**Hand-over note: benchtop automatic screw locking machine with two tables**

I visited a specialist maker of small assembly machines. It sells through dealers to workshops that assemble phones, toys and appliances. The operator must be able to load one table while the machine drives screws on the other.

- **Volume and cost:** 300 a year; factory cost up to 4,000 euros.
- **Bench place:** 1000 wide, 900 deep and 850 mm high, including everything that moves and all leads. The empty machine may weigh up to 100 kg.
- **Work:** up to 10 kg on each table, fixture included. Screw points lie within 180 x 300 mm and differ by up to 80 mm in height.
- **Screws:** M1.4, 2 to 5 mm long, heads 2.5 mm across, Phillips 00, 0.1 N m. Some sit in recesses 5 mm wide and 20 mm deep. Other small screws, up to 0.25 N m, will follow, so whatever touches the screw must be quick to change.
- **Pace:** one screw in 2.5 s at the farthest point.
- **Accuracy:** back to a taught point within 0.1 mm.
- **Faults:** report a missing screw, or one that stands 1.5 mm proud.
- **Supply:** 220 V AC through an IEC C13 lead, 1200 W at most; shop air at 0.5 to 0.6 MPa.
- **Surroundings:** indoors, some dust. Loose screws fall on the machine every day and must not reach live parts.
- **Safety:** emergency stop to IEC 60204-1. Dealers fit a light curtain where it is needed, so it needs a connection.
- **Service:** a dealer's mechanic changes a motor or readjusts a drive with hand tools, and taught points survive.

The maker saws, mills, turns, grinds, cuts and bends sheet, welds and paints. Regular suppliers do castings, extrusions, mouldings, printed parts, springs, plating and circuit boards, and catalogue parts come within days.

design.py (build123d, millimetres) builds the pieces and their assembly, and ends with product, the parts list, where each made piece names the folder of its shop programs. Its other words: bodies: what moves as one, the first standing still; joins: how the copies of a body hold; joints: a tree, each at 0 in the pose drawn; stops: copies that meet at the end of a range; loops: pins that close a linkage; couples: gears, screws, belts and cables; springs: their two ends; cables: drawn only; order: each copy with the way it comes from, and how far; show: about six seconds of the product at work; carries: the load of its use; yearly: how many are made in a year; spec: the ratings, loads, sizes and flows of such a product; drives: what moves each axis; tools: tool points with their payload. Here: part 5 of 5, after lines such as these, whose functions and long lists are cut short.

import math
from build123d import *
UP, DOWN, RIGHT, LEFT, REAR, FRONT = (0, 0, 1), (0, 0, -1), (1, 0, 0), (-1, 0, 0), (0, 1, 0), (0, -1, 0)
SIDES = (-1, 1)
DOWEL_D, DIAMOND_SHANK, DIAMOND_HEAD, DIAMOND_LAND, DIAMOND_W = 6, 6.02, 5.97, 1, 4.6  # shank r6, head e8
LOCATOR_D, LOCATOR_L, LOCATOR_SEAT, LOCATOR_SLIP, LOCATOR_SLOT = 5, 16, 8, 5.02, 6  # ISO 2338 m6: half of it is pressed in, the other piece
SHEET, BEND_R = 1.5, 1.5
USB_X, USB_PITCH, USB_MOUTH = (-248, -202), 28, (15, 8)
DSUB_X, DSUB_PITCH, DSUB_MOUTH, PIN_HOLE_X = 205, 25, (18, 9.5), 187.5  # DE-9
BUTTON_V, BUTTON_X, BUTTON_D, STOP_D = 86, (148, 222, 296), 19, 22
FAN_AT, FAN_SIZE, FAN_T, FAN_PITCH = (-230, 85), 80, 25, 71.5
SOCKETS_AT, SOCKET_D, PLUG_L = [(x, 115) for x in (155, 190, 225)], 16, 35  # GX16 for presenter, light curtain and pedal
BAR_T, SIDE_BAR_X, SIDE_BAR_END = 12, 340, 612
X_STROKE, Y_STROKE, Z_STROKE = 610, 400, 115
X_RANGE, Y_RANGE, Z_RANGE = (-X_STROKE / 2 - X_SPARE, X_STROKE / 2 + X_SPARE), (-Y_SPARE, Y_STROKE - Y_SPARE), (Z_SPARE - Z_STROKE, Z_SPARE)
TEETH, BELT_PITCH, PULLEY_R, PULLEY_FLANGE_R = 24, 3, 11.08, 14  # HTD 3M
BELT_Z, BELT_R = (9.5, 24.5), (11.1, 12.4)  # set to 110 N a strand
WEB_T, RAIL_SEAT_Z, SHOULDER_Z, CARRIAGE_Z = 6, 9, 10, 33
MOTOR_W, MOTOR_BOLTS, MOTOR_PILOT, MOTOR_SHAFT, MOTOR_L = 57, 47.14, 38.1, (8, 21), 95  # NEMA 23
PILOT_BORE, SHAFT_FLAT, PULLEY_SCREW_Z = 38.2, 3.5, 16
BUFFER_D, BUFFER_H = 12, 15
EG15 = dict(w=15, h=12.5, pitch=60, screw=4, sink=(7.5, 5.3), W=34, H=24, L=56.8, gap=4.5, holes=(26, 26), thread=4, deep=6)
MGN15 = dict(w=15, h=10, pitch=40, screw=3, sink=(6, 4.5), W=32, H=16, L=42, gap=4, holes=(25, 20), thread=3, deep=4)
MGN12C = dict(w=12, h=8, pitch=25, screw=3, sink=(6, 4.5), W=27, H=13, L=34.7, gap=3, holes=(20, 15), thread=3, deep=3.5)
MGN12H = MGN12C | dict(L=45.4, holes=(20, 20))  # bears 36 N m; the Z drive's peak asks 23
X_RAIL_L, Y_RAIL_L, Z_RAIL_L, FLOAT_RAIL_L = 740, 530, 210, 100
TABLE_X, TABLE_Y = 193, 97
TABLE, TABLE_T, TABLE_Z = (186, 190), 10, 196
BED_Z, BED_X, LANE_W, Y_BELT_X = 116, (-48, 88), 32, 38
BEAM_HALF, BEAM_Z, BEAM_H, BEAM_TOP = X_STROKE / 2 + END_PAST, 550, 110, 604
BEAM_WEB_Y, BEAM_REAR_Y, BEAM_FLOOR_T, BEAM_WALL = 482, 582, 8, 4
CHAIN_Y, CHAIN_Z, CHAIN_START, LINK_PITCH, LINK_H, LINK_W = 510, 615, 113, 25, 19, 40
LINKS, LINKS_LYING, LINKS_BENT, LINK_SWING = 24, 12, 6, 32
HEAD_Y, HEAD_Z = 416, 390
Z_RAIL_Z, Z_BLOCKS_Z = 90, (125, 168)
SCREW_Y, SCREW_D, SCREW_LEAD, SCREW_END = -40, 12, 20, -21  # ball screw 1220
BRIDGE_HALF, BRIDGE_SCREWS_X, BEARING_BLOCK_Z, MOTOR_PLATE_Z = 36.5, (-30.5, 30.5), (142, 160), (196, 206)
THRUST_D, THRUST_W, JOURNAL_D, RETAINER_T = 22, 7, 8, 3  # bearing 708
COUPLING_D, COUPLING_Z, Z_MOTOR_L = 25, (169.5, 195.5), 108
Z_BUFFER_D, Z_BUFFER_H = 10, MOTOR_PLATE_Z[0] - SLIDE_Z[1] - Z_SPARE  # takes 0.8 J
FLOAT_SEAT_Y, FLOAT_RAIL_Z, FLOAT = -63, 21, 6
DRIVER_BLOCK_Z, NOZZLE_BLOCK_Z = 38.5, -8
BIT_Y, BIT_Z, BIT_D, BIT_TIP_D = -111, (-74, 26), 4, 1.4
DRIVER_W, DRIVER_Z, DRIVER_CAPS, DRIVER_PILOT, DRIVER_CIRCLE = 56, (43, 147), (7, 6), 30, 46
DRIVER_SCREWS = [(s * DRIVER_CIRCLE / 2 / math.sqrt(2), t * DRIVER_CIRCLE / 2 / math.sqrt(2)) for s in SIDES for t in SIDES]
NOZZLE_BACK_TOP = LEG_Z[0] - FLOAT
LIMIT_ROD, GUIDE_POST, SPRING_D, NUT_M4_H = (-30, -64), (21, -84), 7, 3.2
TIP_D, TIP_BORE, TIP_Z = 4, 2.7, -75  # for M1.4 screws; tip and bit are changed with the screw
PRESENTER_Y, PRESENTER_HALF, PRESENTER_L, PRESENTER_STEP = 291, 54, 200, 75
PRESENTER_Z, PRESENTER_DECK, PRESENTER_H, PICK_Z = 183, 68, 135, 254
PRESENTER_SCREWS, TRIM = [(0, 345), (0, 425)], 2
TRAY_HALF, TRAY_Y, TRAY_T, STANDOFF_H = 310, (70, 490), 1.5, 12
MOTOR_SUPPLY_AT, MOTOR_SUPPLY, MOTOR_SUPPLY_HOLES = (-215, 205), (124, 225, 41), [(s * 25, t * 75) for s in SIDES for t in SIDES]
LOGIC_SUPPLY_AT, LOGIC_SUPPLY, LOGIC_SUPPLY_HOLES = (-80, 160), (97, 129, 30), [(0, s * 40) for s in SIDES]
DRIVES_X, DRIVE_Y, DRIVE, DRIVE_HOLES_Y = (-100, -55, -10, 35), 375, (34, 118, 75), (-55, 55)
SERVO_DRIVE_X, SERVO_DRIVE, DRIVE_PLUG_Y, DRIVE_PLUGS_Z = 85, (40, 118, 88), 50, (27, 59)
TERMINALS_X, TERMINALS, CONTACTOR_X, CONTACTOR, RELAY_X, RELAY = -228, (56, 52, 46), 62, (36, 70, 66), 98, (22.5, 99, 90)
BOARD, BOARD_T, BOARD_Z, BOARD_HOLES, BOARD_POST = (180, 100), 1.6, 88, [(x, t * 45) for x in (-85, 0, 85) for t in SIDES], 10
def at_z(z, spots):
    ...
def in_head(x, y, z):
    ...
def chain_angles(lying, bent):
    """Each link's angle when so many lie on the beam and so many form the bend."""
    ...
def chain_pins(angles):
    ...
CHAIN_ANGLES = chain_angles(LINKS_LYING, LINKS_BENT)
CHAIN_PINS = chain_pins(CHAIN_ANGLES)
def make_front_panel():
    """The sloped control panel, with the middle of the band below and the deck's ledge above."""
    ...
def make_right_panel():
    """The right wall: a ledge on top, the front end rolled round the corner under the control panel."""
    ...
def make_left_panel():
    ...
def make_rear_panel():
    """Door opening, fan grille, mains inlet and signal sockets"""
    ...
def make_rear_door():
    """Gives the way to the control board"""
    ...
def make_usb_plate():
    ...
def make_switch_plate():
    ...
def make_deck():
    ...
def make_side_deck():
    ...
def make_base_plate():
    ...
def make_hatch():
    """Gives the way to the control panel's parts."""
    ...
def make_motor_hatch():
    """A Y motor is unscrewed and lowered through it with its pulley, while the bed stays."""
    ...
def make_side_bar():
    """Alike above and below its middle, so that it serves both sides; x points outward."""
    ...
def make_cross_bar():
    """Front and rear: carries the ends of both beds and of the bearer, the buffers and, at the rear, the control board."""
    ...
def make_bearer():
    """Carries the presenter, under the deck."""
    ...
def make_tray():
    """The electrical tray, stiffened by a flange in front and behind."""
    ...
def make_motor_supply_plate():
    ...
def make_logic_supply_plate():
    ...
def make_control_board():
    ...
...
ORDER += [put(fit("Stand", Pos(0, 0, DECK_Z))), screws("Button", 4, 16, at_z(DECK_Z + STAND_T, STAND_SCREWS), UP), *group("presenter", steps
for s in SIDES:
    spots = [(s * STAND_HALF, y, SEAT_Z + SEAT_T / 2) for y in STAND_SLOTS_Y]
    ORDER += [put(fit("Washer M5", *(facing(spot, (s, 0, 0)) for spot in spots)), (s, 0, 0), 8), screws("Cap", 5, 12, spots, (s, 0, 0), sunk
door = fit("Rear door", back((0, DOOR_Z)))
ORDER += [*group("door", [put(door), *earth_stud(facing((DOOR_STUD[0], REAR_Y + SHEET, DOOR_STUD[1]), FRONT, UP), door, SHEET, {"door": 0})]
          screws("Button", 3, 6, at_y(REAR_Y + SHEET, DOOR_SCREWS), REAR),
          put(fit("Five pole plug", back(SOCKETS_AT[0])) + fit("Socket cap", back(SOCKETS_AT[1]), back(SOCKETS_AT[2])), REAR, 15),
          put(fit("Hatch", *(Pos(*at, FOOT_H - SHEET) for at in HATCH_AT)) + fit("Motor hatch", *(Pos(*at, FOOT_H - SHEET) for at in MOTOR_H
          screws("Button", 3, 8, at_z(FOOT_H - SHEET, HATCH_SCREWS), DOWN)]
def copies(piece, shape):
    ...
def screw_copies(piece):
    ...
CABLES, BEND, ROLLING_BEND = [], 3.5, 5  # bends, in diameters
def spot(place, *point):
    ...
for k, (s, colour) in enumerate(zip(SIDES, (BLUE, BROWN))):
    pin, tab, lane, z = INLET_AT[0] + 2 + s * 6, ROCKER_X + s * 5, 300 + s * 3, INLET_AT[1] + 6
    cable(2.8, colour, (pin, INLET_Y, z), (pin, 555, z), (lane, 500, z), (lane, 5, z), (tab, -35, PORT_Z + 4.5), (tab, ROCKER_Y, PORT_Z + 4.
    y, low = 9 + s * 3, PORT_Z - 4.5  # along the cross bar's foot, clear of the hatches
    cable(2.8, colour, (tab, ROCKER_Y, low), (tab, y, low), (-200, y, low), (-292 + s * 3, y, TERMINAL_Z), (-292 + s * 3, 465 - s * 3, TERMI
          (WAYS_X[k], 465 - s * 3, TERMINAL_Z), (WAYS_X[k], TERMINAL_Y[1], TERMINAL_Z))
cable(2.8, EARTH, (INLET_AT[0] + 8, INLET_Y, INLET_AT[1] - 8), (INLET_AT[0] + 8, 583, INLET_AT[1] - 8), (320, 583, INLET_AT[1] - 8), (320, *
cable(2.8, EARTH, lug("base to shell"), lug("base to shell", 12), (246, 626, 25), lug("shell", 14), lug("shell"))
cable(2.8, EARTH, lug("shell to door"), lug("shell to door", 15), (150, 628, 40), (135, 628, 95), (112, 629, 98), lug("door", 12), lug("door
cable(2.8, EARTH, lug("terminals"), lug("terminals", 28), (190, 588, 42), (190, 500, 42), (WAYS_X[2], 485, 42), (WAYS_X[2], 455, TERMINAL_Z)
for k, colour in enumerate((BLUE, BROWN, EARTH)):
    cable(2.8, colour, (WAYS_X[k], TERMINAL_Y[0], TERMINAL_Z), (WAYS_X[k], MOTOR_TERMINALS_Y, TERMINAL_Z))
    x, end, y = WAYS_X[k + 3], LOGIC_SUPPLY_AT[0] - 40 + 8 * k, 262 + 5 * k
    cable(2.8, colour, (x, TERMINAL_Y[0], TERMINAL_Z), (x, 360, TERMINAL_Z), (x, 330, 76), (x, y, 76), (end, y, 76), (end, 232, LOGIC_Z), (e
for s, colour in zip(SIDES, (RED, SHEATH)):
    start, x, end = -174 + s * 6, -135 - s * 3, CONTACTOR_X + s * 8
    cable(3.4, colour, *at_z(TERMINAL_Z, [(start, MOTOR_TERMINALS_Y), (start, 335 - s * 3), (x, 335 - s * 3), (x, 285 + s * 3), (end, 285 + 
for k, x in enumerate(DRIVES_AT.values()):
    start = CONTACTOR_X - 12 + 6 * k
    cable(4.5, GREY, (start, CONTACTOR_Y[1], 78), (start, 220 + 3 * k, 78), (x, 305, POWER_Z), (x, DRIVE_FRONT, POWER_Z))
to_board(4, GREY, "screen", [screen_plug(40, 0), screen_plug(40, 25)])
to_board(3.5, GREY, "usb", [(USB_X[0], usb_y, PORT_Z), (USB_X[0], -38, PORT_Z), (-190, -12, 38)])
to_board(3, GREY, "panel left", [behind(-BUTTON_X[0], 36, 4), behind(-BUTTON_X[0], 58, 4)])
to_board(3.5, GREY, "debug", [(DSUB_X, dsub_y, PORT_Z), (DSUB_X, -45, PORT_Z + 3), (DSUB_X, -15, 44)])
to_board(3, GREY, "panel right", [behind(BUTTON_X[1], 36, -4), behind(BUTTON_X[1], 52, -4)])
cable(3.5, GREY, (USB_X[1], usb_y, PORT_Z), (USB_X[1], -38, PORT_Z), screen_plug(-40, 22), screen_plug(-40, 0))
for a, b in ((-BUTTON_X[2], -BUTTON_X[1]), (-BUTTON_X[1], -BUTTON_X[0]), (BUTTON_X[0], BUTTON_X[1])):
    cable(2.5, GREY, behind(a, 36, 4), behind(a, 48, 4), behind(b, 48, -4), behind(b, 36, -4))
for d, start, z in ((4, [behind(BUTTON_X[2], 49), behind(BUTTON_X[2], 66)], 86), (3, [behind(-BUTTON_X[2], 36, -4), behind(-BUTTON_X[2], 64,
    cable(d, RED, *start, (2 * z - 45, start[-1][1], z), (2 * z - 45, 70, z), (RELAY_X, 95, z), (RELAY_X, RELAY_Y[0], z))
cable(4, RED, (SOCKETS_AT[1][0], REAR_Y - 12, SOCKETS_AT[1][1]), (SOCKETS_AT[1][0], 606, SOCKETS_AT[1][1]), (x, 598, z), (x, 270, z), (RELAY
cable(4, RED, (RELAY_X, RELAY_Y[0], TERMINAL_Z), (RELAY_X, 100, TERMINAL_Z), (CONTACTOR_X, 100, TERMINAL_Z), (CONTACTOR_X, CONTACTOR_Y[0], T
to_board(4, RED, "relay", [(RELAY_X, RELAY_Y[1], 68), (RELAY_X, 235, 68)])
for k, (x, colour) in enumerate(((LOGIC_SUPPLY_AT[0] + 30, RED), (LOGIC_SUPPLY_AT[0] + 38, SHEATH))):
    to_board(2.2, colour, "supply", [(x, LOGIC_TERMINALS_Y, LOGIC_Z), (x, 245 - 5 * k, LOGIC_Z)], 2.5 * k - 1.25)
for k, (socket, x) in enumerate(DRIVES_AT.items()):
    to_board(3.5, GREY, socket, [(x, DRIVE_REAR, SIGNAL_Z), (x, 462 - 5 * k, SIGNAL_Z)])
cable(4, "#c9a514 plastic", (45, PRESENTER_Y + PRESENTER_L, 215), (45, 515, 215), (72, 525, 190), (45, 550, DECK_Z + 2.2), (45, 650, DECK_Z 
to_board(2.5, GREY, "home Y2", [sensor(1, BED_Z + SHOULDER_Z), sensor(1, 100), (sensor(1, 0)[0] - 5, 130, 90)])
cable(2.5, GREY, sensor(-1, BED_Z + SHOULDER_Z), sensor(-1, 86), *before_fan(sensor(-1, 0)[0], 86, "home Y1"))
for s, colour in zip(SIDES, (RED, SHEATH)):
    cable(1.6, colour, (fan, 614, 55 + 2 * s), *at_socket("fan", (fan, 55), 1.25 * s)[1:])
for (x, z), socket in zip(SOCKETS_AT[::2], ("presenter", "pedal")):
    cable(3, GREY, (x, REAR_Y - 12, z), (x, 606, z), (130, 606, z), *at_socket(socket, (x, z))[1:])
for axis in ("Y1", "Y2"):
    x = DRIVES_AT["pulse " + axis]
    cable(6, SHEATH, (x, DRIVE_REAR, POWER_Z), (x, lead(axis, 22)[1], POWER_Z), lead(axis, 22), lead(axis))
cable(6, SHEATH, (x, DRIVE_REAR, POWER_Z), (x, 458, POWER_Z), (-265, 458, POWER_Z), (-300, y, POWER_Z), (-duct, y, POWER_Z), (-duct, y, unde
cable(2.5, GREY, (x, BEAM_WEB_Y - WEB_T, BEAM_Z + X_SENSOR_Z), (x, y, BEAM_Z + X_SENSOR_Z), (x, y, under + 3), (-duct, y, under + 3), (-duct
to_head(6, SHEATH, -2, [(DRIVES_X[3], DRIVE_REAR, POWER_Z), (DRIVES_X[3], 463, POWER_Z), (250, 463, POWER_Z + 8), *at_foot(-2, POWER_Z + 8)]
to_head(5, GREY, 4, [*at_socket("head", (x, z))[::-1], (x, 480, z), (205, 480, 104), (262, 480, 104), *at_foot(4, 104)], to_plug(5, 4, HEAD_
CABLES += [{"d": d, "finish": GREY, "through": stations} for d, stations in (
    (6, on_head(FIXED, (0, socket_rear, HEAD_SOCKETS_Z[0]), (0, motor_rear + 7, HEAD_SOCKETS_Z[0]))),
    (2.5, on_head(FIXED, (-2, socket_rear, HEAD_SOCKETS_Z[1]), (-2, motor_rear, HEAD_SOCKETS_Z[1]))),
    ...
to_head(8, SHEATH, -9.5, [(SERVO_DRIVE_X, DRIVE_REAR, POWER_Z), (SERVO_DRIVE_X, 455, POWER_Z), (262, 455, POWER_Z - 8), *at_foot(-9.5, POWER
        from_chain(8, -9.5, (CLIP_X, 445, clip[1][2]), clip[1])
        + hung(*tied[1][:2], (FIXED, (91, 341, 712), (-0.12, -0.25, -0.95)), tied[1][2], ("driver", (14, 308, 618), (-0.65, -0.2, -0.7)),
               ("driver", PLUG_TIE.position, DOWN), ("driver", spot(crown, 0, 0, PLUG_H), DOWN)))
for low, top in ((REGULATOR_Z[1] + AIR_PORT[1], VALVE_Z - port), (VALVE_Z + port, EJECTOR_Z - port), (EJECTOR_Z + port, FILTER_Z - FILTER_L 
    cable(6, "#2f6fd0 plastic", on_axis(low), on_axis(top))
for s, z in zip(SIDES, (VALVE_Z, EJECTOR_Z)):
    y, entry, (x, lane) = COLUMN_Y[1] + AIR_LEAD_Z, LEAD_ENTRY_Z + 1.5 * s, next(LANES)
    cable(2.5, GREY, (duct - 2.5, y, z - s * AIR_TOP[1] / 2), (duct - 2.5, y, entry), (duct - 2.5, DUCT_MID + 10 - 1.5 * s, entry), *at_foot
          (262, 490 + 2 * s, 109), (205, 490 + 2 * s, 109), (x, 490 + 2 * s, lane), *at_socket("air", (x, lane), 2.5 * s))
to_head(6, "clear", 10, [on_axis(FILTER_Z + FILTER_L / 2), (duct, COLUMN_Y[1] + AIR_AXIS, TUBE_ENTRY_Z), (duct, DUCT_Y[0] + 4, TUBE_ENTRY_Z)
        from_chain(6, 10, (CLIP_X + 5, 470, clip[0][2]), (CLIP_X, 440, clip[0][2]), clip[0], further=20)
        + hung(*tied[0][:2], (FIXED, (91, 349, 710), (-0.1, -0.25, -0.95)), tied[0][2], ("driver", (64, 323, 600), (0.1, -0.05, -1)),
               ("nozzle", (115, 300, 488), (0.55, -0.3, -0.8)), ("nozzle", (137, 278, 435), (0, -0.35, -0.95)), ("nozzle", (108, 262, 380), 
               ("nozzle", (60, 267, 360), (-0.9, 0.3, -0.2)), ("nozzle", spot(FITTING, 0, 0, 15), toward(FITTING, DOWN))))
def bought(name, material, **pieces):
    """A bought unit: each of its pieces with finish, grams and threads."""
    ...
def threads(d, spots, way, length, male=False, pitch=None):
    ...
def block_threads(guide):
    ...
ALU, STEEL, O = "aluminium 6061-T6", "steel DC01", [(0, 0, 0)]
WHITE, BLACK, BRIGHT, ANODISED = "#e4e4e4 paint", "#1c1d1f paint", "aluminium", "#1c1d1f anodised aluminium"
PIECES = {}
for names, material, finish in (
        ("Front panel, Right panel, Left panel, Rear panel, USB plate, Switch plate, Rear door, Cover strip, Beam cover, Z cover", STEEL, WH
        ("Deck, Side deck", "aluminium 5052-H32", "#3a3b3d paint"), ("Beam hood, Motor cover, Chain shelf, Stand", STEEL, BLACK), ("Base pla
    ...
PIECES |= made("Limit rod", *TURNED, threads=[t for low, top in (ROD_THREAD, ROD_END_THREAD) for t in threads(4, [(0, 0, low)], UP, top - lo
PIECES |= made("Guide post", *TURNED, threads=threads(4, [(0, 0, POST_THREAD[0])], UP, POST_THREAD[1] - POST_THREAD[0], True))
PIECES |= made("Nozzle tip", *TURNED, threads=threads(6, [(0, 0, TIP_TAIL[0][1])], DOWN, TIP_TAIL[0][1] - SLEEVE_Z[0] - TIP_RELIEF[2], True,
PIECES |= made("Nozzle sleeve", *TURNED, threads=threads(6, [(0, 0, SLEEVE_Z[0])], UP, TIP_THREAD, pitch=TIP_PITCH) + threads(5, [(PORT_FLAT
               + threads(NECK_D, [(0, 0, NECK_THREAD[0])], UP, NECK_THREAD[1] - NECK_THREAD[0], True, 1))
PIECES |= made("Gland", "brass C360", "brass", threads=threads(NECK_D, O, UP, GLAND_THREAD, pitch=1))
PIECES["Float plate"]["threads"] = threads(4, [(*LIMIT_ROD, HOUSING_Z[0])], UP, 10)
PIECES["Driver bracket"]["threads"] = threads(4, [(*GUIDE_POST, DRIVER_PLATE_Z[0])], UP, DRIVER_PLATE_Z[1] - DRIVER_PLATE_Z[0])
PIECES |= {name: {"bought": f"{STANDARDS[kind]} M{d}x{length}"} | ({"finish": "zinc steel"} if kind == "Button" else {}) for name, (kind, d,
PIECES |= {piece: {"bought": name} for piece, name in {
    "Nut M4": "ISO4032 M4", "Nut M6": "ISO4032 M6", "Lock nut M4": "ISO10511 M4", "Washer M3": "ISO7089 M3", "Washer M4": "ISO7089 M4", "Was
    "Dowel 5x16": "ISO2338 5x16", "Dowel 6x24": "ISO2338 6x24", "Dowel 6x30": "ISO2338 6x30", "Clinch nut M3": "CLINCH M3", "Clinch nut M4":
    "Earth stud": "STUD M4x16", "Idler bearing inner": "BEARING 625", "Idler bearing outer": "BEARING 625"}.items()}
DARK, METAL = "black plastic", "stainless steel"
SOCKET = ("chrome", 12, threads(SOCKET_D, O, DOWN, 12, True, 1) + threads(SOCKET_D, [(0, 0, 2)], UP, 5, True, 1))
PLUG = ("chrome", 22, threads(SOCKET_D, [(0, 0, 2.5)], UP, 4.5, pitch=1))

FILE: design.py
for unit in (
        bought("closed-loop stepper motor NEMA 23, 2 N m, 4 A, with 1000-line encoder and GX16 socket", "steel",
               Axis_motor=(BLACK, 950, threads(SOCKET_D, [(0, -MOTOR_W / 2, MOTOR_LEAD_Z)], FRONT, 7, True, 1)), Axis_motor_shaft=(METAL, 230)),
        bought("closed-loop stepper motor NEMA 23, 1.2 N m, 3 A, with 1000-line encoder and 24 V holding brake 1 N m", "steel", Z_motor=(BLACK, 950), Z_motor_shaft=(METAL, 170)),
        bought("profile rail guide EGH15CA, 740 long", "steel", X_rail=(METAL, 925), X_block=(METAL, 150, block_threads(EG15))),
        bought("profile rail guide EGH15CA, 530 long", "steel", Y_rail=(METAL, 660), Y_block=(METAL, 150, block_threads(EG15))),
        bought("profile rail guide MGN15C, 210 long", "steel", Z_rail=(METAL, 221), Z_block=(METAL, 59, block_threads(MGN15))),
        bought("profile rail guide MGN12 with one H and one C block, 100 long", "steel", Float_rail=(METAL, 65), Driver_block=(METAL, 54, block_threads(MGN12H)), Nozzle_block=(METAL, 34, block_threads(MGN12C))),
        bought("toothed pulley HTD 3M, 24 teeth, bore 8, without hub", "aluminium", Pulley=(BRIGHT, 16, threads(4, [(PULLEY_R, 0, PULLEY_SCREW_Z)], LEFT, 7) + threads(4, [(0, PULLEY_R, PULLEY_SCREW_Z)], FRONT, 7))),
        bought("toothed idler pulley HTD 3M, 24 teeth, bore 16", "aluminium", Idler=(BRIGHT, 9)),
        bought("toothed belt HTD 3M, 3 mm pitch, 15 wide, steel cords, 1437 long", "rubber", X_belt=("black rubber", 65)),
        bought("toothed belt HTD 3M, 3 mm pitch, 15 wide, steel cords, 1017 long", "rubber", Y_belt=("black rubber", 46)),
        bought("ball screw 1220, C5, 203 long", "steel", Ball_screw=(METAL, 158, threads(JOURNAL_D, [(0, 0, BEARING_BLOCK_Z[1] - 1)], UP, LOCKNUT_H + 2, True, 1)), Ball_nut=(METAL, 130)),
        bought("angular contact ball bearing 708 (8 x 22 x 7), matched pair", "steel", Thrust_bearing_inner=(METAL, 4), Thrust_bearing_outer=(METAL, 8)),
        bought("self-locking bearing nut M8 x 1", "steel", Locknut=("blackened steel", 6, threads(JOURNAL_D, O, UP, LOCKNUT_H, pitch=1))),
        bought("flexible shaft coupling 25 x 26, bores 6 and 8, 3 N m", "aluminium", Coupling=(BRIGHT, 29, [t for flat, z in COUPLING_SCREWS for t in threads(4, [(0, -COUPLING_D / 2, z)], REAR, COUPLING_D / 2 - flat - 0.5)])),
        bought("polyurethane buffer 12 x 15, 90 Shore A, with M4 stud", "rubber", Buffer=("black rubber", 4, threads(4, O, DOWN, 6, True))),
        bought("polyurethane buffer 10 x 10, 90 Shore A, with M4 stud", "rubber", Z_buffer=("black rubber", 2.5, threads(4, O, DOWN, 6, True))),
        bought("dry-running plain bush 4 x 6 x 6, PTFE filled", "POM", Bit_bush=("#e3dcb4 plastic", 0.15)),
        bought("shouldered diamond locating pin 6 r6 x 24, hardened and ground", "steel", Column_diamond_pin=(METAL, 5)),
        bought("shouldered diamond locating pin 6 r6 x 30, hardened and ground", "steel", Head_diamond_pin=(METAL, 6.5)),
        bought("rubber foot 40 x 15 with M6 stud", "rubber", Foot=("black rubber", 30, threads(6, O, UP, 10, True))),
        bought("photoelectric fork switch 24 V NPN, with plug-in lead", "PBT", Home_sensor=(DARK, 4)),
        bought("drag chain 15 x 30, pitch 25, R48", "PA6", Chain_link=(DARK, 6), Chain_anchor=(DARK, 5), Chain_head=(DARK, 5)),
        bought("servo screwdriver 48 V 100 W, 0.32 N m, 0.9 N m peak, 3000 rpm, with encoder", "aluminium", Driver_motor=(BLACK, 620, threads(4, at_z(0, DRIVER_SCREWS), UP, 9)), Driver_chuck=("chrome", 220),
               Driver_sleeve=("#86cc2e paint", 150), Driver_socket=("chrome", 10), Driver_plug=(DARK, 15)),
        bought("screwdriver bit PH00, 4 mm half-moon shank, 100 long", "steel", Bit=(METAL, 6)),
        bought("push-in fitting M5 to 6 mm tube, with gasket", "brass", Fitting=("brass", 5, threads(5, O, DOWN, 3, True))),
        bought("rotary screw presenter 24 V 10 W, M1 to M5, 200 ml", "steel", Presenter_frame=(BLACK, 900, threads(4, [(x, y - PRESENTER_Y, 0) for x, y in PRESENTER_SCREWS], UP, PRESENTER_FOOT)),
               Presenter_case=("#d6d6d6 paint", 1750), Presenter_lid=("#77797b plastic", 40), Presenter_escapement=("#77736a paint", 80), Presenter_eye=("#1b2c96 plastic", 1),
               Presenter_display=("#1545b8 plastic", 1.5), Presenter_digits=("#8c1f14 plastic", 0.1), Presenter_key=("white plastic", 0.02), Presenter_lamp=("#8fe08a plastic", 0.01)),
        bought("7 inch touch screen 24 V 6 W, 800 x 480", "ABS", Screen_case=("#232323 plastic", 520), Screen_face=("#5d6068 plastic", 12), Screen_glass=("#3d8bf5 plastic", 20)),
        bought("panel mounting clip M4", "steel", Screen_clamp=("zinc steel", 4, threads(4, [(5.5, 0, -10)], DOWN, 6))),
        bought("spacer ring 5 x 8 x 2", "steel", Bearing_spacer=(METAL, 0.5)),
        bought("metal push button 19 mm, 2 NO, 24 V 2 A", "brass", Button=("#c9c9cc paint", 22, threads(BUTTON_D, O, DOWN, 14, True, 1)), Yellow_cap=("#f5a50a plastic", 1), Green_cap=("#23a865 plastic", 1),
               Blue_cap=("#1188f0 plastic", 1), Red_cap=("#b80f14 plastic", 1)),
        bought("panel nut M19 x 1", "brass", Button_nut=("chrome", 4, threads(BUTTON_D, O, UP, 3, pitch=1))),
        bought("emergency stop button 22 mm, twist release, 2 NC, 24 V 6 A", "PA6", Emergency_stop=("#f0b020 plastic", 45, threads(STOP_D, O, DOWN, 16, True, 1)), Mushroom=("#d2262e plastic", 12)),
        bought("panel nut M22 x 1", "PA6", Stop_nut=(DARK, 3, threads(STOP_D, O, UP, 4, pitch=1))),
        bought("USB type A panel socket", "PVC", USB_socket=(DARK, 12, threads(3, [(s * USB_PITCH / 2, 0, -SHEET) for s in SIDES], DOWN, 8))),
        bought("D-sub DE-9 panel socket", "PBT", Debug_socket=("#1d3fa0 plastic", 9, threads(3, [(s * DSUB_PITCH / 2, 0, -SHEET) for s in SIDES], DOWN, 6))),
        bought("D-sub jack screw M3", "brass", Jack_screw=("chrome", 1, threads(3, O, DOWN, 6, True))),
        bought("double-pole rocker switch 250 V 16 A", "PA6", Power_switch=(DARK, 12), Rocker=("#d0141a plastic", 1)),
        bought("insulating boot for a rocker switch", "rubber", Switch_boot=("black rubber", 3)),
        bought("self-adhesive clip for a 2.5 lead", "PA6", Lead_clip=("white plastic", 0.3)),
        bought("edge trim for a 5 wall, 168 long", "rubber", Edge_trim=("black rubber", 3)),
        bought("screw-mount cable clip 8 x 15", "PA6", Cable_clip=("white plastic", 1)),
        bought("cable tie 2.5 x 100", "PA6", Cable_tie=(DARK, 0.2)),
        bought("cable tie 2.5 x 60", "PA6", Plug_tie=(DARK, 0.1)),
        bought("cable tie 2.5 x 80", "PA6", Chain_tie=(DARK, 0.1)),
        bought("mains inlet IEC C14 250 V 10 A with T6.3 A fuse and filter", "PA6", Mains_inlet=(DARK, 60)),
        bought("round socket GX16, 10 poles, 125 V 5 A", "zinc", Signal_socket=SOCKET),
        bought("round socket GX16, 6 poles, 125 V 5 A", "zinc", Six_pole_socket=SOCKET),
        bought("round socket GX16, 5 poles, 125 V 5 A", "zinc", Five_pole_socket=SOCKET),
        bought("round socket GX16, 4 poles, 125 V 5 A", "zinc", Four_pole_socket=SOCKET),
        bought("round socket GX16, 3 poles, 125 V 5 A", "zinc", Three_pole_socket=SOCKET),
        bought("round plug GX16, 10 poles, 125 V 5 A", "zinc", Signal_plug=PLUG),
        bought("round plug GX16, 6 poles, 125 V 5 A", "zinc", Six_pole_plug=PLUG),
        bought("round plug GX16, 5 poles, 125 V 5 A", "zinc", Five_pole_plug=PLUG),
        bought("dust cap GX16", "zinc", Socket_cap=("chrome", 6, PLUG[2])),
        bought("panel nut M16 x 1", "brass", Socket_nut=("chrome", 3, threads(SOCKET_D, O, UP, 3, pitch=1))),
        bought("fan 80 x 25, 24 V 2 W", "PBT", Fan=(DARK, 85, threads(4, [(s * FAN_PITCH / 2, t * FAN_PITCH / 2, 0) for s in SIDES for t in SIDES], UP, 10))),
        bought("enclosed power supply 220 V AC to 48 V 12.5 A, 600 W", "aluminium", Motor_supply=(BRIGHT, 1000, threads(4, at_z(0, MOTOR_SUPPLY_HOLES), UP, 6))),
        bought("enclosed power supply 220 V AC to 24 V 4.5 A, 100 W", "aluminium", Logic_supply=(BRIGHT, 340, threads(4, at_z(0, LOGIC_SUPPLY_HOLES), UP, 6))),
        bought("closed-loop stepper drive 48 V 6 A", "aluminium", Stepper_drive=(BLACK, 280)),
        bought("screwdriver servo drive 48 V 10 A, with RS-485 (Modbus RTU) for torque, speed and angle", "aluminium", Servo_drive=("#4b5563 paint", 400)),
        bought("DIN rail 35 x 7.5", "steel", DIN_rail=("zinc steel", 50)),
        bought("contactor 48 V DC 20 A with mirror contact, coil 24 V", "PA6", Contactor=("#d9d9d2 plastic", 220)),
        bought("two-channel safety relay 24 V 3 W, with monitored reset and contacts delayed by 0.2 s", "PA6", Safety_relay=("#e8c21a plastic", 190)),
        bought("row of finger-safe terminal blocks 250 V 20 A", "PA6", Terminals=("#8d9196 plastic", 110)),
        bought("3/2 solenoid valve 24 V 3 W, 0.8 MPa", "aluminium", Valve=(BRIGHT, 150)),
        bought("vacuum ejector with silencer and vacuum switch 24 V", "aluminium", Ejector=("#2f5fae paint", 140)),
        bought("filter regulator with hand valve and water trap, 1 MPa", "zinc", Regulator=("#cfd2d4 paint", 190)),
        bought("in-line vacuum filter for 6 mm tube", "PC", Vacuum_filter=("white plastic", 15)),
        bought("snap clip for an 18 mm filter", "PA6", Filter_clip=(DARK, 3)),
        bought("hexagon board post M3 x 10", "brass", Board_post=("brass", 2, threads(3, O, DOWN, 6, True) + threads(3, [(0, 0, BOARD_POST)], DOWN, 7))),
        bought("crimp ring terminal M4", "copper", Ring_terminal=("zinc steel", 1))):
    PIECES |= unit
for material, names in (("glass", "Screen glass"), ("steel", "Driver chuck"), ("PA6", "Driver plug"), ("PC", "Yellow cap, Green cap, Blue cap, Red cap, Presenter lid"),
                        ("ABS", "Presenter eye, Presenter display, Presenter digits, Presenter key, Presenter lamp")):
    for name in names.split(", "):
        PIECES[name]["material"] = material


def slide(name, on, moves, at, axis, ends):
    return {"name": name, "type": "slide", "on": on, "moves": moves, "at": list(at), "axis": list(axis), "range": list(ends)}


def hinge(name, on, at, axis, moves=None, **more):
    return {"name": name, "type": "hinge", "on": on, "moves": moves or name, "at": list(at), "axis": list(axis), **more}


def pin_bends(angles):
    return [b - a for a, b in zip([0, *angles], angles)]


FLOAT_AT = in_head(0, FLOAT_SEAT_Y - 5, 0)[:2]
JOINTS = [slide("X", "frame", FIXED, (0, BEAM_WEB_Y - RAIL_SEAT_Z - 8, BEAM_Z), RIGHT, X_RANGE),
          slide("Z", FIXED, SLIDE, in_head(0, -6, sum(Z_BLOCKS_Z) / 2), UP, Z_RANGE) | {"after": {"X": TABLE_X}},  # within 85 of the middle the program keeps it off the presenter
          *(slide(f"Y{n}", "frame", f"table {n}", (s * TABLE_X, TABLE_Y, BED_Z + RAIL_SEAT_Z + 8), REAR, Y_RANGE) for n, s in enumerate(SIDES, 1)),
          slide("driver float", SLIDE, "driver", (*FLOAT_AT, HEAD_Z + DRIVER_BLOCK_Z), UP, (0, FLOAT)),
          slide("nozzle float", SLIDE, "nozzle", (*FLOAT_AT, HEAD_Z + NOZZLE_BLOCK_Z), UP, (0, FLOAT)),  # 6 more when the driver has risen
          hinge("spindle", "driver", in_head(0, BIT_Y, DRIVER_Z[0]), DOWN), hinge(TURNING, FIXED, in_head(0, SCREW_Y, THRUST_Z + THRUST_W), UP)]
COUPLES = [{"follows": TURNING, "drive": "Z", "ratio": -360 / SCREW_LEAD, "between": ball_screw + ball_nut, "unit": True}]
DRIVES = [{"joint": "Z", "by": z_motor, "rated": 170, "peak": 340, "speed": 450, "brake": True}, {"joint": "spindle", "by": driver, "rated": 0.32, "peak": 0.9, "speed": 18000}]
for axis, parts in BELT_AXES.items():
    normal, forward = toward(parts["frame"], UP), -1 if axis == "X" else 1
    JOINTS += [hinge(f"{axis} {wheel}", "frame", (parts[end] * Pos(0, 0, sum(BELT_Z) / 2)).position, normal) for wheel, end in (("pulley", "drive"), ("idler", "idle"))]
    COUPLES += [{"follows": axis + " pulley", "drive": axis, "ratio": -forward * 360 / (TEETH * BELT_PITCH), "between": [parts["pulley"], parts["clamp"]], "belt": parts["belt"]},
                {"follows": axis + " idler", "drive": axis + " pulley", "between": [parts["idler"], parts["pulley"]], "belt": parts["belt"]}]
    DRIVES.append({"joint": axis, "by": parts["motor"], "rated": 100, "peak": 170, "speed": 800})
JOINTS += [hinge(f"chain {k + 1}", ["frame", *LINK_BODIES][k], (x, CHAIN_Y, z), REAR, LINK_BODIES[k], limp=True, range=[-bend - 2 * (k >= LINKS - 2), LINK_SWING - bend])
           for k, ((x, z), bend) in enumerate(zip(CHAIN_PINS, pin_bends(CHAIN_ANGLES)))]
STOPS = [("X", end, x_carriage[0], buffer) for end, buffer in zip(X_RANGE, X_BUFFERS)] + [("Z", end, z_slide[0], buffer) for end, buffer in zip(Z_RANGE, Z_BUFFERS)]
STOPS += [(f"Y{n + 1}", end, Y_CARRIAGES[n], buffers[2 * n]) for n in range(2) for end, buffers in zip(Y_RANGE, Y_BUFFERS)]
STOPS += [("driver float", 0, driver_bracket[0], "Limit rod-1"), ("driver float", FLOAT, driver_bracket[0], float_plate[0]),
          ("nozzle float", 0, nozzle_bracket[0], rod_washer[0]), ("nozzle float", FLOAT, nozzle_bracket[0], driver_bracket[0])]


def chain_follows(x):
    """The pins' angles with the head at x: the bend rolls along at half its speed, and the last pins settle by themselves."""
    lying, bent, goal = LINKS_LYING - x / 2 / LINK_PITCH, LINKS_BENT, (CHAIN_PINS[-1][0] + x, CHAIN_PINS[-1][1])
    for _ in range(40):
        end = chain_pins(chain_angles(lying, bent))[-1]
        bent += (goal[1] - end[1]) / LINK_PITCH
        lying += (end[0] - goal[0]) / 2 / LINK_PITCH - (goal[1] - end[1]) / 2 / LINK_PITCH
    return {f"chain {k + 1}": round(b - a, 3) for k, (a, b) in enumerate(zip(pin_bends(CHAIN_ANGLES), pin_bends(chain_angles(lying, bent)))) if k < LINKS - 2}


def traverse(start, end, seconds):
    stops = range(start, end, LINK_PITCH if end > start else -LINK_PITCH)
    return [{"move": {"X": x, **chain_follows(x)}, "seconds": round(seconds / len(stops), 3), "steady": True} for x in (*stops[1:], end)]


def drive_a_screw(table, x, turns):
    """The table comes in; the nozzle picks a screw, drives it and returns; the table goes back to the operator."""
    pick, work = PICK_Z + 1 - HEAD_Z - TIP_Z, 10 - Z_STROKE
    return [{"move": {table: 230, "Z": pick, "spindle": turns + 180}, "seconds": 0.6}, {"move": {"Z": 0}, "seconds": 0.3}, *traverse(0, x, 0.5),
            {"move": {"Z": work}, "seconds": 0.4}, {"move": {"Z": work - 5, "nozzle float": 5, "spindle": turns + 1800}, "seconds": 0.5},
            {"move": {"Z": 0, "nozzle float": 0}, "seconds": 0.4}, *traverse(x, 0, 0.5), {"move": {table: 0}, "seconds": 0.4}]


if __name__ == "__main__":
    assembly = Compound(children=[
        *copies("Base plate", make_base_plate()),  # Base plate
        *copies("Tray", make_tray()),  # Tray
        *copies("Motor supply plate", make_motor_supply_plate()),  # Motor supply plate
        *copies("Logic supply plate", make_logic_supply_plate()),  # Logic supply plate
        *copies("Cross bar", make_cross_bar()),  # Cross bar
        *copies("Y carriage", make_y_carriage()),  # Y carriage
        *copies("Y bed", make_y_bed()),  # Y bed
        *copies("Fence", make_fence()),  # Fence
        *copies("Tensioner", make_tensioner()),  # Tensioner
        *copies("Idler pin", make_idler_pin()),  # Idler pin
        *copies("Belt clamp", make_belt_clamp()),  # Belt clamp
        *copies("Belt jaw", make_belt_jaw()),  # Belt jaw
        *copies("Flag", make_flag()),  # Flag
        *copies("Bearer", make_bearer()),  # Bearer
        *copies("Side bar", make_side_bar()),  # Side bar
        *copies("Control board", make_control_board()),  # Control board
        *copies("Front panel", make_front_panel()),  # Front panel
        *copies("Right panel", make_right_panel()),  # Right panel
        *copies("Left panel", make_left_panel()),  # Left panel
        *copies("Rear panel", make_rear_panel()),  # Rear panel
        *copies("USB plate", make_usb_plate()),  # USB plate
        *copies("Switch plate", make_switch_plate()),  # Switch plate
        *copies("Left column", make_left_column()),  # Left column
        *copies("Right column", make_right_column()),  # Right column
        *copies("Beam", make_beam()),  # Beam
        *copies("Corner bracket", make_corner_bracket()),  # Corner bracket
        *copies("X carriage", make_x_carriage()),  # X carriage
        *copies("Left end plate", make_left_end_plate()),  # Left end plate
        *copies("Cover bar", make_cover_bar()),  # Cover bar
        *copies("Right end plate", make_right_end_plate()),  # Right end plate
        *copies("Beam cover", make_beam_cover()),  # Beam cover
        *copies("Z plate", make_z_plate()),  # Z plate
        *copies("Stop block", make_stop_block()),  # Stop block
        *copies("Z slide", make_z_slide()),  # Z slide
        *copies("Bearing block", make_bearing_block()),  # Bearing block
        *copies("Retainer", make_retainer()),  # Retainer
        *copies("Motor plate", make_motor_plate()),  # Motor plate
        *copies("Nut housing", make_nut_housing()),  # Nut housing
        *copies("Float plate", make_float_plate()),  # Float plate
        *copies("Driver bracket", make_driver_bracket()),  # Driver bracket
        *copies("Nozzle bracket", make_nozzle_bracket()),  # Nozzle bracket
        *copies("Guide post", make_guide_post()),  # Guide post
        *copies("Nozzle spring", make_nozzle_spring()),  # Nozzle spring
        *copies("Driver spring", make_driver_spring()),  # Driver spring
        *copies("Limit rod", make_limit_rod()),  # Limit rod
        *copies("Nozzle sleeve", make_nozzle_sleeve()),  # Nozzle sleeve
        *copies("Gland", make_gland()),  # Gland
        *copies("Nozzle tip", make_nozzle_tip()),  # Nozzle tip
        *copies("Z cover", make_z_cover()),  # Z cover
        *copies("Chain shelf", make_chain_shelf()),  # Chain shelf
        *copies("Beam hood", make_beam_hood()),  # Beam hood
        *copies("Motor cover", make_motor_cover()),  # Motor cover
        *copies("Deck", make_deck()),  # Deck
        *copies("Side deck", make_side_deck()),  # Side deck
        *copies("Strip post", make_strip_post()),  # Strip post
        *copies("Tail post", make_tail_post()),  # Tail post
        *copies("Yoke", make_yoke()),  # Yoke
        *copies("Cover strip", make_cover_strip()),  # Cover strip
        *copies("Fixture plate", make_fixture_plate()),  # Fixture plate
        *copies("Presenter seat", make_presenter_seat()),  # Presenter seat
        *copies("Presenter stop", make_presenter_stop()),  # Presenter stop
        *copies("Stand", make_stand()),  # Stand
        *copies("Rear door", make_rear_door()),  # Rear door
        *copies("Hatch", make_hatch()),  # Hatch
        *copies("Motor hatch", make_motor_hatch()),  # Motor hatch
        *copies("Standoff", ring(7.1, 4, (0, STANDOFF_H))),  # Standoff
        *copies("Clinch nut M3", make_clinch_nut(3)),  # Clinch nut M3
        *copies("Earth stud", make_stud()),  # Earth stud
        *copies("Ring terminal", make_ring_terminal()),  # Ring terminal
        *copies("Nut M4", make_nut(4, 7, NUT_M4_H)),  # Nut M4
        *copies("Lock nut M4", make_lock_nut()),  # Lock nut M4
        *copies("Foot", make_foot()),  # Foot
        *copies("Nut M6", make_nut(6, 10, 5.2)),  # Nut M6
        *copies("Clinch nut M4", make_clinch_nut(4)),  # Clinch nut M4
        *copies("Motor supply", make_supply(MOTOR_SUPPLY, MOTOR_SUPPLY_HOLES)),  # Motor supply
        *copies("Logic supply", make_supply(LOGIC_SUPPLY, LOGIC_SUPPLY_HOLES)),  # Logic supply
        *copies("DIN rail", make_din_rail()),  # DIN rail
        *copies("Stepper drive", make_drive(DRIVE)),  # Stepper drive
        *copies("Servo drive", make_drive(SERVO_DRIVE)),  # Servo drive
        *copies("Contactor", make_din_unit(*CONTACTOR)),  # Contactor
        *copies("Safety relay", make_din_unit(*RELAY)),  # Safety relay
        *copies("Terminals", make_din_unit(*TERMINALS)),  # Terminals
        *copies("Valve", make_air_unit()),  # Valve
        *copies("Ejector", make_air_unit(14)),  # Ejector
        *copies("Vacuum filter", make_vacuum_filter()),  # Vacuum filter
        *copies("Filter clip", make_filter_clip()),  # Filter clip
        *copies("Buffer", make_buffer(BUFFER_D, BUFFER_H)),  # Buffer
        *copies("Z buffer", make_buffer(Z_BUFFER_D, Z_BUFFER_H)),  # Z buffer
        *copies("Axis motor", make_motor(MOTOR_L)),  # Axis motor
        *copies("Axis motor shaft", make_motor_shaft()),  # Axis motor shaft
        *copies("Pulley", make_pulley()),  # Pulley
        *copies("Idler", make_idler()),  # Idler
        *copies("Idler bearing outer", ring(16, 8.55, (0, 5))),  # Idler bearing outer
        *copies("Idler bearing inner", ring(8.5, 5, (0, 5))),  # Idler bearing inner
        *copies("Bearing spacer", ring(8, 5.1, (0, 2))),  # Bearing spacer
        *copies("Washer M3", ring(7, 3.2, (0, 0.5))),  # Washer M3
        *copies("Y belt", make_belt(Y_STROKE)),  # Y belt
        *copies("Y rail", make_rail(EG15, Y_RAIL_L)),  # Y rail
        *copies("Y block", make_block(EG15)),  # Y block
        *copies("Home sensor", make_home_sensor()),  # Home sensor
        *copies("Board post", make_board_post()),  # Board post
        *copies("Screen case", make_screen_case()),  # Screen case
        *copies("Screen face", make_screen_face()),  # Screen face
        *copies("Screen glass", make_screen_glass()),  # Screen glass
        *copies("Screen clamp", make_screen_clamp()),  # Screen clamp
        *copies("Button", make_button()),  # Button
        *copies("Yellow cap", make_button_cap()),  # Yellow cap
        *copies("Button nut", make_nut(BUTTON_D, 22, 3)),  # Button nut
        *copies("Green cap", make_button_cap()),  # Green cap
        *copies("Blue cap", make_button_cap()),  # Blue cap
        *copies("Red cap", make_button_cap()),  # Red cap
        *copies("Emergency stop", make_stop_switch()),  # Emergency stop
        *copies("Mushroom", make_mushroom()),  # Mushroom
        *copies("Stop nut", make_nut(STOP_D, 27, 4)),  # Stop nut
        *copies("Power switch", make_power_switch()),  # Power switch
        *copies("USB socket", make_usb_socket()),  # USB socket
        *copies("Debug socket", make_dsub()),  # Debug socket
        *copies("Jack screw", make_jack_screw()),  # Jack screw
        *copies("Rocker", make_rocker()),  # Rocker
        *copies("Switch boot", make_switch_boot()),  # Switch boot
        *copies("Mains inlet", make_inlet()),  # Mains inlet
        *copies("Signal socket", make_signal_socket()),  # Signal socket
        *copies("Six pole socket", make_signal_socket()),  # Six pole socket
        *copies("Five pole socket", make_signal_socket()),  # Five pole socket
        *copies("Four pole socket", make_signal_socket()),  # Four pole socket
        *copies("Three pole socket", make_signal_socket()),  # Three pole socket
        *copies("Signal plug", make_signal_plug()),  # Signal plug
        *copies("Six pole plug", make_signal_plug()),  # Six pole plug
        *copies("Five pole plug", make_signal_plug()),  # Five pole plug
        *copies("Socket cap", make_socket_cap()),  # Socket cap
        *copies("Socket nut", make_nut(SOCKET_D, 19, 3)),  # Socket nut
        *copies("Fan", make_fan()),  # Fan
        *copies("Washer M6", ring(12, 6.4, (0, 1.6))),  # Washer M6
        *copies("Dowel 5x16", make_dowel(LOCATOR_D, LOCATOR_L)),  # Dowel 5x16
        *copies("Dowel 6x24", make_dowel(DOWEL_D, 24)),  # Dowel 6x24
        *copies("Column diamond pin", make_diamond_pin(24, 24 - BAR_T)),  # Column diamond pin
        *copies("Regulator", make_regulator()),  # Regulator
        *copies("X belt", make_belt(X_STROKE)),  # X belt
        *copies("X rail", make_rail(EG15, X_RAIL_L)),  # X rail
        *copies("X block", make_block(EG15)),  # X block
        *copies("Z rail", make_rail(MGN15, Z_RAIL_L)),  # Z rail
        *copies("Z block", make_block(MGN15)),  # Z block
        *copies("Ball screw", make_ball_screw()),  # Ball screw
        *copies("Ball nut", make_ball_nut()),  # Ball nut
        *copies("Lead clip", make_lead_clip()),  # Lead clip
        *copies("Thrust bearing outer", ring(THRUST_D, 12.55, (0, THRUST_W))),  # Thrust bearing outer
        *copies("Thrust bearing inner", ring(12.5, JOURNAL_D, (0, THRUST_W))),  # Thrust bearing inner
        *copies("Z motor", make_motor(Z_MOTOR_L)),  # Z motor
        *copies("Z motor shaft", make_motor_shaft()),  # Z motor shaft
        *copies("Locknut", make_locknut()),  # Locknut
        *copies("Coupling", make_coupling()),  # Coupling
        *copies("Float rail", make_rail(MGN12H, FLOAT_RAIL_L)),  # Float rail
        *copies("Driver block", make_block(MGN12H)),  # Driver block
        *copies("Nozzle block", make_block(MGN12C)),  # Nozzle block
        *copies("Washer M4", ring(9, 4.3, (0, 0.8))),  # Washer M4
        *copies("Driver motor", make_driver_motor()),  # Driver motor
        *copies("Driver chuck", make_driver_chuck()),  # Driver chuck
        *copies("Driver sleeve", make_driver_sleeve()),  # Driver sleeve
        *copies("Driver socket", make_driver_socket()),  # Driver socket
        *copies("Bit bush", ring(BUSH[1], BUSH[0], (0, BUSH[2]))),  # Bit bush
        *copies("Dowel 6x30", make_dowel(DOWEL_D, 30)),  # Dowel 6x30
        *copies("Head diamond pin", make_diamond_pin(30, 30 - ARM_DEPTH)),  # Head diamond pin
        *copies("Bit", make_bit()),  # Bit
        *copies("Fitting", make_fitting()),  # Fitting
        *copies("Cable clip", make_cable_clip()),  # Cable clip
        *copies("Driver plug", make_driver_plug()),  # Driver plug
        *copies("Cable tie", make_cable_tie()),  # Cable tie
        *copies("Plug tie", make_small_tie(8, 8, 3.9)),  # Plug tie
        *copies("Chain tie", make_small_tie(10, 1.8, 0.05)),  # Chain tie
        *copies("Edge trim", make_edge_trim()),  # Edge trim

        *copies("Chain anchor", make_chain_anchor()),  # Chain anchor
        *copies("Chain head", make_chain_head()),  # Chain head
        *copies("Chain link", make_chain_link()),  # Chain link
        *copies("Presenter frame", make_presenter_frame()),  # Presenter frame
        *copies("Presenter case", make_presenter_case()),  # Presenter case
        *copies("Presenter lid", make_presenter_lid()),  # Presenter lid
        *copies("Presenter escapement", make_presenter_escapement()),  # Presenter escapement
        *copies("Presenter display", make_presenter_display()),  # Presenter display
        *copies("Presenter eye", make_presenter_eye()),  # Presenter eye
        *copies("Presenter digits", make_presenter_digits()),  # Presenter digits
        *copies("Presenter key", make_presenter_key(6)),  # Presenter key
        *copies("Presenter lamp", make_presenter_key(3)),  # Presenter lamp
        *copies("Washer M5", ring(10, 5.3, (0, 1))),  # Washer M5
        *screw_copies("Button screw M3x6"),  # Button screw M3x6
        *screw_copies("Button screw M3x6, thread lock"),  # Button screw M3x6, thread lock
        *screw_copies("Button screw M3x8"),  # Button screw M3x8
        *screw_copies("Button screw M3x8, thread lock"),  # Button screw M3x8, thread lock
        *screw_copies("Button screw M3x25"),  # Button screw M3x25
        *screw_copies("Button screw M4x6"),  # Button screw M4x6
        *screw_copies("Button screw M4x8"),  # Button screw M4x8
        *screw_copies("Button screw M4x8, thread lock"),  # Button screw M4x8, thread lock
        *screw_copies("Button screw M4x10"),  # Button screw M4x10
        *screw_copies("Button screw M4x12, thread lock"),  # Button screw M4x12, thread lock
        *screw_copies("Button screw M4x16"),  # Button screw M4x16
        *screw_copies("Button screw M4x16, thread lock"),  # Button screw M4x16, thread lock
        *screw_copies("Button screw M6x16"),  # Button screw M6x16
        *screw_copies("Cap screw M3x8"),  # Cap screw M3x8
        *screw_copies("Cap screw M3x10"),  # Cap screw M3x10
        *screw_copies("Cap screw M3x12"),  # Cap screw M3x12
        *screw_copies("Cap screw M3x16"),  # Cap screw M3x16
        *screw_copies("Cap screw M4x10"),  # Cap screw M4x10
        *screw_copies("Cap screw M4x12"),  # Cap screw M4x12
        *screw_copies("Cap screw M4x16"),  # Cap screw M4x16
        *screw_copies("Cap screw M4x25"),  # Cap screw M4x25
        *screw_copies("Cap screw M4x35"),  # Cap screw M4x35
        *screw_copies("Cap screw M4x45"),  # Cap screw M4x45
        *screw_copies("Cap screw M5x12"),  # Cap screw M5x12
        *screw_copies("Cap screw M5x16"),  # Cap screw M5x16
        *screw_copies("Cap screw M5x20"),  # Cap screw M5x20
        *screw_copies("Cap screw M5x30"),  # Cap screw M5x30
        *screw_copies("Cap screw M8x25"),  # Cap screw M8x25
        *screw_copies("Cap screw M8x35"),  # Cap screw M8x35
        *screw_copies("Countersunk screw M4x16"),  # Countersunk screw M4x16
        *screw_copies("Countersunk screw M4x25"),  # Countersunk screw M4x25
        *screw_copies("Countersunk screw M5x16"),  # Countersunk screw M5x16
        *screw_copies("Hexagon screw M4x20"),  # Hexagon screw M4x20
        *screw_copies("Hexagon screw M4x30"),  # Hexagon screw M4x30
        *screw_copies("Set screw M4x5, thread lock"),  # Set screw M4x5, thread lock
        *screw_copies("Set screw M4x6, thread lock"),  # Set screw M4x6, thread lock
        *screw_copies("Set screw M4x10"),  # Set screw M4x10
    ])

product = {
    "name": "Benchtop four-axis screw locking robot with two tables",
    "yearly": 300,
    "pieces": PIECES,
    "bodies": BODIES,
    "joins": JOINS,
    "joints": JOINTS,
    "stops": [{"joint": joint, "at": at, "between": between} for joint, at, *between in STOPS],
    "loops": [{"between": [FIXED, f"link {LINKS}"], "at": [CHAIN_PINS[-1][0], CHAIN_Y, CHAIN_PINS[-1][1]], "axis": list(REAR)}],
    "couples": COUPLES,
    "drives": DRIVES,
    "springs": [{"copy": "Driver spring-1", "from": ["driver", in_head(*LIMIT_ROD, DRIVER_Z[0])], "to": [SLIDE, in_head(*LIMIT_ROD, DRIVER_Z[0] + DRIVER_SPRING["fitted_length"])]},
                {"copy": "Nozzle spring-1", "from": ["nozzle", in_head(*GUIDE_POST, NOZZLE_BACK_TOP)], "to": ["driver", in_head(*GUIDE_POST, NOZZLE_BACK_TOP + NOZZLE_SPRING["fitted_length"])]}],
    "tools": [{"on": "Bit-1", "at": in_head(0, BIT_Y, BIT_Z[0]), "payload_kg": 0.01},  # one screw
              *({"on": f"Fixture plate-{n}", "at": [s * TABLE_X, TABLE_Y, TABLE_Z], "payload_kg": 10} for n, s in enumerate(SIDES, 1))],
    "carries": [{"on": [f"Fixture plate-{n}"], "newtons": 100} for n in (1, 2)],
    "cables": CABLES,
    "order": ORDER,
    "show": drive_a_screw("Y1", -8 * LINK_PITCH, 0) + drive_a_screw("Y2", 8 * LINK_PITCH, 1800),
    "spec": {"size": [710, 730, 730], "grams": 80000, "volts": 220, "watts": 1200,
             "flows": [{"of": "air", "bar": 0.8, "in": in_head(0, BIT_Y, TIP_Z + 1), "out": [round(v, 1) for v in spot(FITTING, 0, 0, 13)], "bore": 1.5}]},
}
